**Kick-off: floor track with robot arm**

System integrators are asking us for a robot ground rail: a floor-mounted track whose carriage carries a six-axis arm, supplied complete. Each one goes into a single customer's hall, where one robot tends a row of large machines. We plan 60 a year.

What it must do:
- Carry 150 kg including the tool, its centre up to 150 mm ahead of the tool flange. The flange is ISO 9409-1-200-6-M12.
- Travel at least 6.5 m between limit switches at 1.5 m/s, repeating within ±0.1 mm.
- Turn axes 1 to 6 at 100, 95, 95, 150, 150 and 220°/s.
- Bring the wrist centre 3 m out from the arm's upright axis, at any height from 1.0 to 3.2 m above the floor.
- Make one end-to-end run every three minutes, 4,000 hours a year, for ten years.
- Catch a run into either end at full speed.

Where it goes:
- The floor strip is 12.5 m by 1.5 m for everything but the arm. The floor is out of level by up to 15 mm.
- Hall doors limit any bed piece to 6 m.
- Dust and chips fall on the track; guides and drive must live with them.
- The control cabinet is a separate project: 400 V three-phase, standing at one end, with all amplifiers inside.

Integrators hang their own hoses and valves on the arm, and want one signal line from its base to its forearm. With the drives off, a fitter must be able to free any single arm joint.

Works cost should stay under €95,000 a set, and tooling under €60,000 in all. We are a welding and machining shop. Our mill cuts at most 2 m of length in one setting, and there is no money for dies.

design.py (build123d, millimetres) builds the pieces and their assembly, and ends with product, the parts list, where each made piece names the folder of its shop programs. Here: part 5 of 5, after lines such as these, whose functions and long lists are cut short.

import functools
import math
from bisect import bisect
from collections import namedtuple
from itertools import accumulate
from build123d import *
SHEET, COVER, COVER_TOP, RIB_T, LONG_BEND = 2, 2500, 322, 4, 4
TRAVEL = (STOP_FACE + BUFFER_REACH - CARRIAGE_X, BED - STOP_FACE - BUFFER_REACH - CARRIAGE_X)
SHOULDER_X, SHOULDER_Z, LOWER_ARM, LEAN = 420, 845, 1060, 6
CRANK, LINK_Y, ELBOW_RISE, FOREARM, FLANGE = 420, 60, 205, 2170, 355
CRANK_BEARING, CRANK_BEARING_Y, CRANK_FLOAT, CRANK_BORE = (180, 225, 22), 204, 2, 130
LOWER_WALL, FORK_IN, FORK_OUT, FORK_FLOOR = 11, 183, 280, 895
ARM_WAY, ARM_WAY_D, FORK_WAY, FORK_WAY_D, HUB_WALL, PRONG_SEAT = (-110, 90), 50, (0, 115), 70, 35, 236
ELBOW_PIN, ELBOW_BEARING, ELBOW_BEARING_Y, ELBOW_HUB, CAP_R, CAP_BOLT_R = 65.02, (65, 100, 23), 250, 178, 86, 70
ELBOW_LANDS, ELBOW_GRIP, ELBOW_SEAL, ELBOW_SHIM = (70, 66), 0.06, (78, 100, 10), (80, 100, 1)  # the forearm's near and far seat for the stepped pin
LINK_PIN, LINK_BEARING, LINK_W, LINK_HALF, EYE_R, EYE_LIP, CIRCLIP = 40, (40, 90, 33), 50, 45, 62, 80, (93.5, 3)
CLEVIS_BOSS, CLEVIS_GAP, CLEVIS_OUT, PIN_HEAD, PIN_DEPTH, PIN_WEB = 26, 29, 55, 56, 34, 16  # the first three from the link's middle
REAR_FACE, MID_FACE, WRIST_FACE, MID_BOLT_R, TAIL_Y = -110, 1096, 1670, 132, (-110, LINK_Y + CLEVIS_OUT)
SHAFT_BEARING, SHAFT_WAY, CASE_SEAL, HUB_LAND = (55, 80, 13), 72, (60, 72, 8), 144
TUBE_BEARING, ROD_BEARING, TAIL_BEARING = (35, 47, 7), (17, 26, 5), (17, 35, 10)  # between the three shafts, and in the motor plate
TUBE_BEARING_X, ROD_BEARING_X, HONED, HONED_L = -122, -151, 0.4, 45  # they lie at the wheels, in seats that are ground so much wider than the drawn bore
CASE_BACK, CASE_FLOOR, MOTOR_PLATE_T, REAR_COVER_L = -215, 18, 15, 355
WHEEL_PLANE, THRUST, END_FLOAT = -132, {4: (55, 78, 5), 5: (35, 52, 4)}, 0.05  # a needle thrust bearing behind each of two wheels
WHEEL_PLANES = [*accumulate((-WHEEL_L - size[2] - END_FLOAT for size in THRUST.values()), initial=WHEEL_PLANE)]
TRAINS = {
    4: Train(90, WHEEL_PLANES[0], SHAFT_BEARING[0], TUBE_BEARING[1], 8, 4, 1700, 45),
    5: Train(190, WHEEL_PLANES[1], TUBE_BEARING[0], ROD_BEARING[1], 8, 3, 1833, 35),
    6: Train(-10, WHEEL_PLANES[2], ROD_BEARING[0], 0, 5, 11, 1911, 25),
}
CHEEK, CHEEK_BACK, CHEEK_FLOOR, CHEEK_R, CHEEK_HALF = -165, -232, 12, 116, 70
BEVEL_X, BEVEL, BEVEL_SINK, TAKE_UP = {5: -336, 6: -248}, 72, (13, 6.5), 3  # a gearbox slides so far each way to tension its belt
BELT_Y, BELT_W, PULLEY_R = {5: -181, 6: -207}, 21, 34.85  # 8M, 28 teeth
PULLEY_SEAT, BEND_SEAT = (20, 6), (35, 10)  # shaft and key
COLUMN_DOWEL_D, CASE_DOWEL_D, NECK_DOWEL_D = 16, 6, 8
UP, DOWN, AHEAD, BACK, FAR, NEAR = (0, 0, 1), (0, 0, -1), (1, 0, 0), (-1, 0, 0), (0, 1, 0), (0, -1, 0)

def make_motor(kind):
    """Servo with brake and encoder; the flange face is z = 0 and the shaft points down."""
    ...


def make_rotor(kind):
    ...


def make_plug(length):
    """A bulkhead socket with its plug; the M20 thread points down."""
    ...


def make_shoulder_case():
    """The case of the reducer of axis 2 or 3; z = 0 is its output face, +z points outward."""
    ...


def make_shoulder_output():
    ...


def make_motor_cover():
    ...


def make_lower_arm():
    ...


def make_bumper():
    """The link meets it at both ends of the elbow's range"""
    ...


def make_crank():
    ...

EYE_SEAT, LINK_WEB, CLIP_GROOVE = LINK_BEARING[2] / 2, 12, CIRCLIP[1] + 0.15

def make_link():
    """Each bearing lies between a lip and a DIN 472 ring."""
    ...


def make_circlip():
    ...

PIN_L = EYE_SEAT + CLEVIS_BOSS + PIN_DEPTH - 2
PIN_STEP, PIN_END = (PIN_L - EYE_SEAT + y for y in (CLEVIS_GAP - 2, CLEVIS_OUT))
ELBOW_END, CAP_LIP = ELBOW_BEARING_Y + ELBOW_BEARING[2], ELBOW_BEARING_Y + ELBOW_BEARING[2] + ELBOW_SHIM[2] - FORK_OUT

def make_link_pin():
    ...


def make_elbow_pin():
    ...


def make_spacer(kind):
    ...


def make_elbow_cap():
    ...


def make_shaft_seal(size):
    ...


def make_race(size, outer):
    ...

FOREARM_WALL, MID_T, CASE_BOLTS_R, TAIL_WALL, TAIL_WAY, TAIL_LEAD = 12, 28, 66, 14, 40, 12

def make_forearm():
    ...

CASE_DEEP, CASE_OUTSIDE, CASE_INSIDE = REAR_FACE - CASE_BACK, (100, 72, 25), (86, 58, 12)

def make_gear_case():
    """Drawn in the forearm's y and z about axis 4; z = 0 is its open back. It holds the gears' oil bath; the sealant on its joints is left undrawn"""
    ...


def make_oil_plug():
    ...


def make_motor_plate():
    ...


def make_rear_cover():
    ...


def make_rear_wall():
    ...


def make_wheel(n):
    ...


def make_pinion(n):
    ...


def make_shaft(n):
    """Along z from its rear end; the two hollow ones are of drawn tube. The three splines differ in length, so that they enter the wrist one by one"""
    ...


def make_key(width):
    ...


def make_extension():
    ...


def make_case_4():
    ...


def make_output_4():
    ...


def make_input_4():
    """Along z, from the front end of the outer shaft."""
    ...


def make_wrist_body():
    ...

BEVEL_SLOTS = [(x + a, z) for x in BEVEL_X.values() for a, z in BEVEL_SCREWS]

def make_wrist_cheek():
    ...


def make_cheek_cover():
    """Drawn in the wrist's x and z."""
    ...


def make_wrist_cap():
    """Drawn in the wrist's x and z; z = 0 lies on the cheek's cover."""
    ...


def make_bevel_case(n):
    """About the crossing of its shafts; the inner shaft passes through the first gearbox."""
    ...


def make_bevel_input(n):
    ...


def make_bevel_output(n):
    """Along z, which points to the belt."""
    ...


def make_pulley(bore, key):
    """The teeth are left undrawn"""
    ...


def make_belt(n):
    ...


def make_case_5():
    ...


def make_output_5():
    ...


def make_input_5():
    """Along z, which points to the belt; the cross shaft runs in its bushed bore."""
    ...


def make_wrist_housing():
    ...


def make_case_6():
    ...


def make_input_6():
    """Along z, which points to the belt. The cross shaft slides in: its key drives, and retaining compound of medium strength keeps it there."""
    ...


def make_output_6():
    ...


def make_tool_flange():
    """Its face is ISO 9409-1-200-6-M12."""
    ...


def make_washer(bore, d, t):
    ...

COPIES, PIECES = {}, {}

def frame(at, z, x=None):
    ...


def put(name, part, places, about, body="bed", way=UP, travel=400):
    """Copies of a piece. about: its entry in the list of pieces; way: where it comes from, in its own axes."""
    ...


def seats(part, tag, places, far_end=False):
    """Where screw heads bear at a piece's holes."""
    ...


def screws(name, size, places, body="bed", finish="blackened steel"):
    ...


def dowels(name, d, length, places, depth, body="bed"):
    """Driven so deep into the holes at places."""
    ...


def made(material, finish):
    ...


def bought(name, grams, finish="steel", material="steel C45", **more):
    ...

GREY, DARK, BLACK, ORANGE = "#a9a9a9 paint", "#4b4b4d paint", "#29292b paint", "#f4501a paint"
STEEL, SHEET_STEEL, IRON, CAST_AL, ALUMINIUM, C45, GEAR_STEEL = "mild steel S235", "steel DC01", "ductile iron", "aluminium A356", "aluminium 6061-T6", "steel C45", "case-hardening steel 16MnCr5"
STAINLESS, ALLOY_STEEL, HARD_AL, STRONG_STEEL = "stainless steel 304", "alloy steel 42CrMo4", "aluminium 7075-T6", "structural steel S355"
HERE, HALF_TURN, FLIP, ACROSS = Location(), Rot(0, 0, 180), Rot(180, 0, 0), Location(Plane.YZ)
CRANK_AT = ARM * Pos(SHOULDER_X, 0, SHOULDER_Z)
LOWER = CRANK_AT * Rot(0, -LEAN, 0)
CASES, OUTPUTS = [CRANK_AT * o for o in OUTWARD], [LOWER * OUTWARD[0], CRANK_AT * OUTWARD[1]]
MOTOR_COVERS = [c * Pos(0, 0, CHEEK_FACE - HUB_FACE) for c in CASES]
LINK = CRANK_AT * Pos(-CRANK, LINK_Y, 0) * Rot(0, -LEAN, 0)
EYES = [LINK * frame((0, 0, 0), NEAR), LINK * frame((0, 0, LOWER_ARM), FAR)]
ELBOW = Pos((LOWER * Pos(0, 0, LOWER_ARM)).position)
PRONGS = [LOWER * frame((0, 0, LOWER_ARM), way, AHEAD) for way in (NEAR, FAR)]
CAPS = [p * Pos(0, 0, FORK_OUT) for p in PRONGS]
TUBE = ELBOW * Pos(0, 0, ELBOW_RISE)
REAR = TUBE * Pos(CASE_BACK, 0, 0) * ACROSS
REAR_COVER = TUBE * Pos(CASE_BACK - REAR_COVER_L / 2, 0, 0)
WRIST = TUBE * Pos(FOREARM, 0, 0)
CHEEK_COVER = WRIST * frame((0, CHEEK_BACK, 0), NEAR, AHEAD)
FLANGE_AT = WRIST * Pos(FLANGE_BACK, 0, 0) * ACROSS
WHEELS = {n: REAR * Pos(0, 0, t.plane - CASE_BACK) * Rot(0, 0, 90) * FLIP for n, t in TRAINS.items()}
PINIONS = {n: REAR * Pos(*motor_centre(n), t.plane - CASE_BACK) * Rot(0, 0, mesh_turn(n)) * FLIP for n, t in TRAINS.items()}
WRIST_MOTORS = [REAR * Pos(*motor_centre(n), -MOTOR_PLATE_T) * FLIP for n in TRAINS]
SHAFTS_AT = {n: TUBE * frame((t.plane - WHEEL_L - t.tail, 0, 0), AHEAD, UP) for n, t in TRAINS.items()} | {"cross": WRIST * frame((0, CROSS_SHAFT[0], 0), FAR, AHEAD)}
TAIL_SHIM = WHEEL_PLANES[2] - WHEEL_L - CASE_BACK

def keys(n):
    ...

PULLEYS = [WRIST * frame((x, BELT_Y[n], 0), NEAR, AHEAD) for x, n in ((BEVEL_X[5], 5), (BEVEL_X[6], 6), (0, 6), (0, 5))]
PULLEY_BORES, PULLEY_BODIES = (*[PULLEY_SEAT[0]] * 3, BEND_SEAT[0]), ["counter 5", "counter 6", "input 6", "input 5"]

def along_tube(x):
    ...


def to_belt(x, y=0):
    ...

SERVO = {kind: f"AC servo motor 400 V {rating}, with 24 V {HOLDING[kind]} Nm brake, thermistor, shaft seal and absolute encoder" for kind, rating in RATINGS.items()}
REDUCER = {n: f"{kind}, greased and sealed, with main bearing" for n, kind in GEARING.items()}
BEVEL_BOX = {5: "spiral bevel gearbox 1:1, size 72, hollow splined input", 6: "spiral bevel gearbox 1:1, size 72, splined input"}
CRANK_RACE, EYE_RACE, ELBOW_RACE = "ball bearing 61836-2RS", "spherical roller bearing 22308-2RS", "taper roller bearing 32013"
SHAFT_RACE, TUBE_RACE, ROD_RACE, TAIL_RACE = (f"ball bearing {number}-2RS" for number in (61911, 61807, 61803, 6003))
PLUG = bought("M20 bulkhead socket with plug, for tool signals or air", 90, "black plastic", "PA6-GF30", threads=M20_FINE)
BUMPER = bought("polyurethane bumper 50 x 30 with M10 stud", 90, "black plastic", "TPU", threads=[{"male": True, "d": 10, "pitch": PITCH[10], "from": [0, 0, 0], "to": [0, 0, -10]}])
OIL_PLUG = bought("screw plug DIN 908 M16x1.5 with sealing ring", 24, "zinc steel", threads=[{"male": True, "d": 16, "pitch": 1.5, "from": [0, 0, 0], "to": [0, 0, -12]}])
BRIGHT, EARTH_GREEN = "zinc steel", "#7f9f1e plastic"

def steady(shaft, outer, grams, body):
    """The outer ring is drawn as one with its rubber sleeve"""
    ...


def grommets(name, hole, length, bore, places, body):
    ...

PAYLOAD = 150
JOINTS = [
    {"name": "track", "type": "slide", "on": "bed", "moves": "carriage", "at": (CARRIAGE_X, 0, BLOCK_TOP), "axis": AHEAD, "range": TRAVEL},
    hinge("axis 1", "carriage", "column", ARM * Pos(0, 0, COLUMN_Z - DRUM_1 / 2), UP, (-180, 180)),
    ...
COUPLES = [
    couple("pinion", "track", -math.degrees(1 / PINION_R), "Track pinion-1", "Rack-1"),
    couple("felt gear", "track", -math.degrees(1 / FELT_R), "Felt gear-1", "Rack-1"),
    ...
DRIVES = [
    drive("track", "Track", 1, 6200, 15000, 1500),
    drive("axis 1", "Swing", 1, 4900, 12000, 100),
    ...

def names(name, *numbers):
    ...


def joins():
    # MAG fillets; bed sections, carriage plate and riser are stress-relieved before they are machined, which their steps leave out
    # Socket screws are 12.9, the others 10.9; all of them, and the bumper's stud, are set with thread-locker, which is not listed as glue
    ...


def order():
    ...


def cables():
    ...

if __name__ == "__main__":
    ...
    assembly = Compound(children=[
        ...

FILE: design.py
        *screws("Case screw", "ISO4762 M12x45", seats(make_shoulder_case(), "cheek", CASES), "column"),  # Case screw
        *screws("Hub screw", "ISO4762 M16x140", seats(make_shoulder_output(), "hub", OUTPUTS), ["lower arm", "crank"]),  # Hub screw
        *put("Motor cover", make_motor_cover(), MOTOR_COVERS, made(ALUMINIUM, ORANGE), "column", DOWN),  # Motor cover
        *screws("Shoulder motor screw", "ISO4762 M12x50", seats(make_motor_cover(), "motor", MOTOR_COVERS), "column"),  # Shoulder motor screw
        *screws("Motor cover screw", "ISO4762 M16x60", seats(make_motor_cover(), "cheek", MOTOR_COVERS), "column", ORANGE),  # Motor cover screw
        *put("Lower arm", make_lower_arm(), LOWER, made(IRON, ORANGE), "lower arm"),  # Lower arm
        *screws("Fitting screw", "ISO4762 M12x12", seats(make_lower_arm(), "fitting -1", LOWER) + seats(make_lower_arm(), "fitting 1", LOWER), "lower arm", ORANGE),  # Fitting screw
        *grommets("Arm grommet", ARM_WAY_D, LOWER_WALL, 44, seats(make_lower_arm(), "way", LOWER), "lower arm"),  # Arm grommet
        *put("Bumper", make_bumper(), seats(make_lower_arm(), "bumper", LOWER), BUMPER, "lower arm", travel=20),  # Bumper
        *put("Crank outer ring", make_race(CRANK_BEARING, True), CRANK_AT * frame((0, CRANK_BEARING_Y + CRANK_BEARING[2] / 2, 0), FAR), bought(CRANK_RACE, 1100), "lower arm"),  # Crank outer ring
        *put("Crank inner ring", make_race(CRANK_BEARING, False), CRANK_AT * frame((0, CRANK_BEARING_Y + CRANK_BEARING[2] / 2, 0), FAR), bought(CRANK_RACE, 900), "crank"),  # Crank inner ring
        *put("Crank", make_crank(), CRANK_AT, made(IRON, ORANGE), "crank", FAR),  # Crank
        *put("Link", make_link(), LINK, made(IRON, ORANGE), "link", BACK),  # Link
        *put("Eye outer ring", make_race(LINK_BEARING, True), EYES, bought(EYE_RACE, 580), "link"),  # Eye outer ring
        *put("Eye inner ring", make_race(LINK_BEARING, False), EYES, bought(EYE_RACE, 470), ["crank", "forearm"]),  # Eye inner ring
        *put("Eye circlip", make_circlip(), [LINK * frame((0, -EYE_SEAT, z), NEAR, AHEAD) for z in (0, LOWER_ARM)], bought("retaining ring DIN 472 90 x 3", 36, "blackened steel", "spring steel", flexible=True), "link", travel=30),  # Eye circlip
        *put("Link spacer", make_spacer("link"), [e * Pos(0, 0, -CLEVIS_BOSS) for e in EYES], made(C45, "blackened steel"), ["crank", "forearm"], DOWN, 60),  # Link spacer
        *put("Link pin", make_link_pin(), [e * Pos(0, 0, EYE_SEAT - PIN_L) for e in EYES], made(ALLOY_STEEL, "blackened steel"), ["crank", "forearm"], travel=PIN_END + 5),  # Link pin
        *screws("Pin screw", "ISO4762 M16x45", seats(make_crank(), "pin", CRANK_AT) + seats(make_forearm(), "pin", ELBOW), ["crank", "forearm"]),  # Pin screw
        *put("Forearm", make_forearm(), ELBOW, made(CAST_AL, ORANGE), "forearm"),  # Forearm
        *put("Elbow pin", make_elbow_pin(), PRONGS[0], made(ALLOY_STEEL, "steel"), "forearm", travel=600),  # Elbow pin
        *put("Elbow spacer", make_spacer("elbow"), PRONGS[1] * Pos(0, 0, ELBOW_HUB), made(C45, "blackened steel"), "forearm", travel=120),  # Elbow spacer
        *put("Elbow seal", make_shaft_seal(ELBOW_SEAL), [p * Pos(0, 0, PRONG_SEAT + 2) for p in PRONGS], bought("shaft seal DIN 3760 A 78 x 100 x 10", 35, "black rubber", "rubber NBR"), "lower arm", travel=60),  # Elbow seal
        *put("Elbow outer ring", make_race(ELBOW_BEARING, True), [p * Pos(0, 0, ELBOW_BEARING_Y + ELBOW_BEARING[2] / 2) for p in PRONGS], bought(ELBOW_RACE, 280), "lower arm"),  # Elbow outer ring
        *put("Elbow inner ring", make_race(ELBOW_BEARING, False), [p * Pos(0, 0, ELBOW_BEARING_Y + ELBOW_BEARING[2] / 2) for p in PRONGS], bought(ELBOW_RACE, 350), "forearm"),  # Elbow inner ring
        *put("Elbow shim", make_washer(*ELBOW_SHIM), [p * Pos(0, 0, ELBOW_END) for p in PRONGS], bought("shim rings DIN 988 80 x 100, stacked to set the preload", 22), "lower arm", travel=20),  # Elbow shim
        *put("Elbow cap", make_elbow_cap(), CAPS, made(ALUMINIUM, "#55585a paint"), "lower arm"),  # Elbow cap
        *screws("Cap screw", "ISO4762 M8x20", seats(make_elbow_cap(), "fork", CAPS), "lower arm", "#55585a paint"),  # Cap screw
        *put("Tail plug", make_plug(82), seats(make_forearm(), "plug", ELBOW), PLUG, "forearm", travel=30),  # Tail plug
        *grommets("Tail grommet", TAIL_LEAD, TAIL_WALL, 9, seats(make_forearm(), "lead", ELBOW), "forearm"),  # Tail grommet
        *put("Shaft outer ring", make_race(SHAFT_BEARING, True), [along_tube(x) for x in (REAR_FACE, MID_FACE)], bought(SHAFT_RACE, 110), "forearm"),  # Shaft outer ring
        *put("Shaft inner ring", make_race(SHAFT_BEARING, False), [along_tube(x) for x in (REAR_FACE, MID_FACE)], bought(SHAFT_RACE, 80), "shaft 4"),  # Shaft inner ring
        *put("Gear case", make_gear_case(), REAR, made(ALUMINIUM, ORANGE), "forearm", DOWN, 600),  # Gear case
        *screws("Gear case screw", "ISO4762 M10x25", seats(make_gear_case(), "forearm", REAR), "forearm"),  # Gear case screw
        *put("Case seal", make_shaft_seal(CASE_SEAL), REAR * Pos(0, 0, CASE_DEEP - CASE_FLOOR + 1 + CASE_SEAL[2]) * FLIP, bought("shaft seal DIN 3760 A 60 x 72 x 8", 15, "black rubber", "rubber FKM"), "forearm", travel=30),  # Case seal
        *dowels("Case dowel", CASE_DOWEL_D, 24, seats(make_gear_case(), "dowel", REAR), 12, "forearm"),  # Case dowel
        *put("Oil plug", make_oil_plug(), seats(make_gear_case(), "oil", REAR), OIL_PLUG, "forearm", travel=20),  # Oil plug
        *put("Outer shaft", make_shaft(4), SHAFTS_AT[4], made(STRONG_STEEL, "steel"), "shaft 4"),  # Outer shaft
        *put("Middle shaft", make_shaft(5), SHAFTS_AT[5], made(STRONG_STEEL, "steel"), "shaft 5"),  # Middle shaft
        *put("Inner shaft", make_shaft(6), SHAFTS_AT[6], made(C45, "steel"), "shaft 6"),  # Inner shaft
        *put("Cross shaft", make_shaft("cross"), SHAFTS_AT["cross"], made(C45, "steel"), "input 6"),  # Cross shaft
        *put("Wide key", make_key(8), keys(4) + keys(5), bought("parallel key DIN 6885-3 A 8 x 5 x 20", 6), ["shaft 4", "shaft 5"], travel=30),  # Wide key
        *put("Narrow key", make_key(5), keys(6), bought("parallel key DIN 6885 A 5 x 5 x 20", 4), "shaft 6", travel=30),  # Narrow key
        *put("Cross key", make_key(6), keys("cross"), bought("parallel key DIN 6885 A 6 x 6 x 20", 5), "input 6", travel=30),  # Cross key
        *put("Tube outer ring", make_race(TUBE_BEARING, True), along_tube(TUBE_BEARING_X), bought(TUBE_RACE, 16), "shaft 4"),  # Tube outer ring
        *put("Tube inner ring", make_race(TUBE_BEARING, False), along_tube(TUBE_BEARING_X), bought(TUBE_RACE, 13), "shaft 5"),  # Tube inner ring
        *put("Rod outer ring", make_race(ROD_BEARING, True), along_tube(ROD_BEARING_X), bought(ROD_RACE, 5), "shaft 5"),  # Rod outer ring
        *put("Rod inner ring", make_race(ROD_BEARING, False), along_tube(ROD_BEARING_X), bought(ROD_RACE, 3), "shaft 6"),  # Rod inner ring
        *steady("Middle", True, 12, "shaft 4"),  # Middle steady
        *steady("Middle", False, 7, "shaft 5"),  # Middle steady ring
        *steady("Inner", True, 3, "shaft 5"),  # Inner steady
        *steady("Inner", False, 2, "shaft 6"),  # Inner steady ring
        *put("Tail outer ring", make_race(TAIL_BEARING, True), along_tube(CASE_BACK - TAIL_BEARING[2] / 2), bought(TAIL_RACE, 24), "forearm"),  # Tail outer ring
        *put("Tail inner ring", make_race(TAIL_BEARING, False), along_tube(CASE_BACK - TAIL_BEARING[2] / 2), bought(TAIL_RACE, 15), "shaft 6"),  # Tail inner ring
        *put("Tail shim", make_washer(TAIL_BEARING[0], 24, TAIL_SHIM), along_tube(CASE_BACK), bought("shim rings DIN 988 17 x 24, stacked to set the end float", 3), "shaft 6", DOWN, 30),  # Tail shim
        *put("Wheel spacer", make_spacer("wheel"), along_tube(WHEEL_PLANE), made(C45, "blackened steel"), "shaft 4", DOWN, 60),  # Wheel spacer
        *put("Outer thrust bearing", make_washer(*THRUST[4]), along_tube(WHEEL_PLANES[1] + END_FLOAT), bought("needle thrust bearing AXK 5578 with two AS washers", 76), "shaft 4", DOWN, 20),  # Outer thrust bearing
        *put("Middle thrust bearing", make_washer(*THRUST[5]), along_tube(WHEEL_PLANES[2] + END_FLOAT), bought("needle thrust bearing AXK 3552 with two AS washers", 28), "shaft 5", DOWN, 20),  # Middle thrust bearing
        *put("Outer wheel", make_wheel(4), WHEELS[4], made(C45, "steel"), "shaft 4", travel=60),  # Outer wheel
        *put("Middle wheel", make_wheel(5), WHEELS[5], made(C45, "steel"), "shaft 5", travel=60),  # Middle wheel
        *put("Inner wheel", make_wheel(6), WHEELS[6], made(C45, "steel"), "shaft 6", travel=60),  # Inner wheel
        *put("Long pinion", make_pinion(4), PINIONS[4], made(C45, "steel"), "rotor 4", DOWN, 80),  # Long pinion
        *put("Middle pinion", make_pinion(5), PINIONS[5], made(C45, "steel"), "rotor 5", DOWN, 80),  # Middle pinion
        *put("Short pinion", make_pinion(6), PINIONS[6], made(C45, "steel"), "rotor 6", DOWN, 80),  # Short pinion
        *screws("Wheel set screw", "ISO4026 M5x12", [seats(make_wheel(n), "set", WHEELS[n])[0] for n in TRAINS], ["shaft 4", "shaft 5", "shaft 6"]),  # Wheel set screw
        *screws("Pinion set screw", "ISO4026 M5x12", [seats(make_pinion(n), "set", PINIONS[n])[0] for n in TRAINS], ["rotor 4", "rotor 5", "rotor 6"]),  # Pinion set screw
        *put("Motor plate", make_motor_plate(), REAR, made(ALUMINIUM, "#353537 paint"), "forearm", DOWN, 500),  # Motor plate
        *screws("Motor plate screw", "ISO4762 M6x25", seats(make_motor_plate(), "case", REAR), "forearm"),  # Motor plate screw
        *put("Wrist motor", make_motor("wrist"), WRIST_MOTORS, bought(SERVO["wrist"], 7500, BLACK), "forearm"),  # Wrist motor
        *put("Wrist rotor", make_rotor("wrist"), [PINIONS[n] * Pos(0, 0, t.plane - CASE_BACK + MOTOR_PLATE_T) for n, t in TRAINS.items()], bought(SERVO["wrist"], 2500), ["rotor 4", "rotor 5", "rotor 6"]),  # Wrist rotor
        *screws("Wrist motor screw", "ISO4762 M8x25", seats(make_motor("wrist"), "flange", WRIST_MOTORS), "forearm"),  # Wrist motor screw
        *put("Rear cover", make_rear_cover(), REAR_COVER, made(SHEET_STEEL, DARK), "forearm"),  # Rear cover
        *put("Rear wall", make_rear_wall(), REAR * Pos(0, 0, 3 - REAR_COVER_L), made(SHEET_STEEL, DARK), "forearm", DOWN),  # Rear wall
        *screws("Rear cover screw", "ISO7380 M5x10", seats(make_rear_cover(), "plate", REAR_COVER), "forearm"),  # Rear cover screw
        *put("Extension", make_extension(), TUBE * Pos(MID_FACE, 0, 0), made(CAST_AL, ORANGE), "forearm", AHEAD, 1000),  # Extension
        *screws("Extension screw", "ISO4762 M12x50", seats(make_extension(), "flange", TUBE * Pos(MID_FACE, 0, 0)), "forearm", ORANGE),  # Extension screw
        *put("Roll case", make_case_4(), WRIST, bought(REDUCER[4], 15000, "#353537 paint"), "forearm", BACK),  # Roll case
        *put("Roll output", make_output_4(), WRIST, bought(REDUCER[4], 12000, "chrome"), "wrist body"),  # Roll output
        *put("Roll input", make_input_4(), along_tube(TRAINS[4].front), bought(REDUCER[4], 1300), "shaft 4"),  # Roll input
        *screws("Roll case screw", "ISO4762 M10x80", seats(make_case_4(), "extension", WRIST), "forearm"),  # Roll case screw
        *screws("Roll output screw", "ISO4762 M10x100", seats(make_output_4(), "neck", WRIST), "wrist body"),  # Roll output screw
        *put("Wrist body", make_wrist_body(), WRIST, made(CAST_AL, "aluminium"), "wrist body", FAR),  # Wrist body
        *put("Wrist cheek", make_wrist_cheek(), WRIST, made(ALUMINIUM, "aluminium"), "wrist body", NEAR),  # Wrist cheek
        *screws("Cheek screw", "ISO4762 M10x70", seats(make_wrist_cheek(), "neck", WRIST), "wrist body"),  # Cheek screw
        *dowels("Cheek dowel", NECK_DOWEL_D, 24, seats(make_wrist_cheek(), "dowel", WRIST), 11.5, "wrist body"),  # Cheek dowel
        *put("Rear bevel case", make_bevel_case(5), WRIST * Pos(BEVEL_X[5], 0, 0), bought(BEVEL_BOX[5], 2000, "aluminium", ALUMINIUM), "wrist body"),  # Rear bevel case
        *put("Rear bevel input", make_bevel_input(5), along_tube(FOREARM + BEVEL_X[5]), bought(BEVEL_BOX[5], 450), "shaft 5"),  # Rear bevel input
        *put("Rear bevel output", make_bevel_output(5), to_belt(BEVEL_X[5]), bought(BEVEL_BOX[5], 800), "counter 5"),  # Rear bevel output
        *put("Front bevel case", make_bevel_case(6), WRIST * Pos(BEVEL_X[6], 0, 0), bought(BEVEL_BOX[6], 2100, "aluminium", ALUMINIUM), "wrist body"),  # Front bevel case
        *put("Front bevel input", make_bevel_input(6), along_tube(FOREARM + BEVEL_X[6]), bought(BEVEL_BOX[6], 330), "shaft 6"),  # Front bevel input
        *put("Front bevel output", make_bevel_output(6), to_belt(BEVEL_X[6]), bought(BEVEL_BOX[6], 850), "counter 6"),  # Front bevel output
        *screws("Bevel screw", "ISO4762 M6x20", [WRIST * frame((x, CHEEK - CHEEK_FLOOR + BEVEL_SINK[1], z), NEAR) for x, z in BEVEL_SLOTS], "wrist body"),  # Bevel screw
        *put("Pulley", make_pulley(*PULLEY_SEAT), PULLEYS[:3], bought("steel timing pulley 8M-21, 28 teeth, bore 20 with keyway", 660, "blackened steel"), PULLEY_BODIES, travel=80),  # Pulley
        *put("Bend pulley", make_pulley(*BEND_SEAT), PULLEYS[3], bought("steel timing pulley 8M-21, 28 teeth, bore 35 with keyway", 530, "blackened steel"), PULLEY_BODIES[3], travel=80),  # Bend pulley
        *screws("Pulley set screw", "ISO4026 M5x12", [p * frame((0, bore / 2 + 12, BELT_W / 2), FAR) for p, bore in zip(PULLEYS, PULLEY_BORES)], PULLEY_BODIES),  # Pulley set screw
        *put("Long belt", make_belt(5), WRIST, bought("carbon-cord polyurethane timing belt 896-8M-21", 90, "black rubber", "TPU"), "wrist body"),  # Long belt
        *put("Short belt", make_belt(6), WRIST, bought("carbon-cord polyurethane timing belt 720-8M-21", 70, "black rubber", "TPU"), "wrist body"),  # Short belt
        *put("Cheek cover", make_cheek_cover(), CHEEK_COVER, made(STAINLESS, "stainless steel"), "wrist body"),  # Cheek cover
        *screws("Cheek cover screw", "ISO7380 M5x10", seats(make_cheek_cover(), "cheek", CHEEK_COVER), "wrist body", BRIGHT),  # Cheek cover screw
        *put("Wrist cap", make_wrist_cap(), CHEEK_COVER * Pos(0, 0, SHEET), made("PA12", ORANGE), "wrist body"),  # Wrist cap
        *screws("Wrist cap screw", "ISO7380 M5x16", seats(make_wrist_cap(), "cheek", CHEEK_COVER * Pos(0, 0, SHEET)), "wrist body", ORANGE),  # Wrist cap screw
        *put("Bend case", make_case_5(), WRIST, bought(REDUCER[5], 7500, "#353537 paint"), "wrist body"),  # Bend case
        *put("Bend output", make_output_5(), WRIST, bought(REDUCER[5], 7000, DARK), "wrist housing"),  # Bend output
        *put("Bend input", make_input_5(), to_belt(0), bought(REDUCER[5], 500), "input 5"),  # Bend input
        *screws("Bend case screw", "ISO4762 M8x70", seats(make_wrist_cheek(), "ring", WRIST), "wrist body"),  # Bend case screw
        *screws("Bend output screw", "ISO4762 M10x60", seats(make_output_5(), "housing", WRIST), "wrist housing"),  # Bend output screw
        *put("Wrist housing", make_wrist_housing(), WRIST, made(CAST_AL, ORANGE), "wrist housing"),  # Wrist housing
        *put("Turn case", make_case_6(), WRIST, bought(REDUCER[6], 12500, "#353537 paint"), "wrist housing"),  # Turn case
        *put("Turn output", make_output_6(), WRIST, bought(REDUCER[6], 6000, DARK), "flange"),  # Turn output
        *put("Turn input", make_input_6(), to_belt(0), bought(REDUCER[6], 380), "input 6"),  # Turn input
        *screws("Turn case screw", "ISO4762 M8x80", seats(make_case_6(), "housing", WRIST), "wrist housing"),  # Turn case screw
        *put("Tool flange", make_tool_flange(), FLANGE_AT, made(HARD_AL, "#3a3a3c paint"), "flange"),  # Tool flange
        *screws("Flange screw", "ISO4762 M12x80", seats(make_tool_flange(), "output", FLANGE_AT), "flange"),  # Flange screw
    ])
    product = {
        "name": "Robot ground rail with riser and six-axis arm",
        "yearly": 60,
        "pieces": PIECES,
        "bodies": {body: [c.name for copies in COPIES.values() for c in copies if c.body == body] for body in ["bed", *(j["moves"] for j in JOINTS)]},
        "joins": joins(),
        "joints": JOINTS,
        "stops": [{"joint": "track", "at": end, "between": [f"Buffer-{k}", f"Stop post-{k}"]} for k, end in enumerate(TRAVEL, 1)],  # rails and rack run on for the buffers' stroke
        "loops": [{"between": ["link", "forearm"], "at": tuple(EYES[1].position), "axis": FAR}],
        "couples": COUPLES,
        "drives": DRIVES,
        "tools": [{"on": "Tool flange-1", "at": tuple((WRIST * Pos(FLANGE, 0, 0)).position), "payload_kg": PAYLOAD}],
        "slings": [["Drag chain-1", "bed", "carriage"]],  # it is a chain of hinged plastic links, which rolls over its loop and stays slack at both ends of the travel
        # Supply, from the controller's cabinet through the inlet. The stop button is of category 1: the drives brake to a halt and the brakes close, then the contactor drops.
        #   400 V three-phase 63 A: seven servo drivers. 24 V 10 A: brakes (7 x 1.1 A), switches (3 x 20 mA), pump (0.4 A). 5 V 1.5 A: encoders.
        #   The cabinet holds the fuses of all three. Track motor: driver 7, 21 A rated and 52 A peak, by a power and brake cable 4 x 4 + 2 x 1 mm2 and an encoder cable.
        #   Arm: a power cable 10 x 6 + 9 x 1.5 mm2, a signal cable and a brake cable 3 x 6 mm2 to the terminal strip; from there one hybrid cable a motor carries power, earth,
        #     brake, thermistor and encoder: 4 x 4 mm2 to motors 1 to 3 (drivers 1 to 3, 26 A rated, 65 A peak), 4 x 1.5 mm2 to motors 4 to 6 (drivers 4 to 6, 9 A and 28 A).
        #   The brake cable brings a permanent 24 V, 0 V and the brake relay's 24 V to J1 of the brake board. J2 to J7 feed the brakes, with 22.8 V at the least;
        #     with the drives off, each release button opens its own brake while it is held, those of axes 2 to 5 only in short pulses.
        #   Rear limit, home and front limit switch: inputs 1 to 3; a limit brakes the track and bars further travel that way; as drawn it is parked on the rear one. Pump: output 1.
        #   Earth: a lead each to the bed, the carriage, the arm's base, the box's lid and the column; the forearm takes its own through its motors.
        "cables": cables(),
        "order": order(),
        "show": [
            {"move": {"track": 4050, "axis 1": -90}, "seconds": 2.8},
            {"move": {"axis 2": 45, "axis 3": 25, "axis 5": 65}, "seconds": 1},
            {"move": {"axis 6": 150}, "seconds": 0.8},
            {"move": {"axis 2": 5, "axis 3": -15, "axis 4": 90}, "seconds": 1},
            {"move": {"track": 5200, "axis 1": -20, "axis 5": -40, "axis 6": 0}, "seconds": 1},
        ],
        "carries": [{"on": ["Tool flange-1"], "newtons": round(PAYLOAD * 9.81)}],
        "stands": False,  # it is anchored to the floor, and works inside a fence whose gate is in the stop circuit
        "mounted": names("Floor plate"),
        "spec": {"grams": 4600000, "volts": 400, "mates": [["Tool flange-1", "PCD 200"]]},
    }
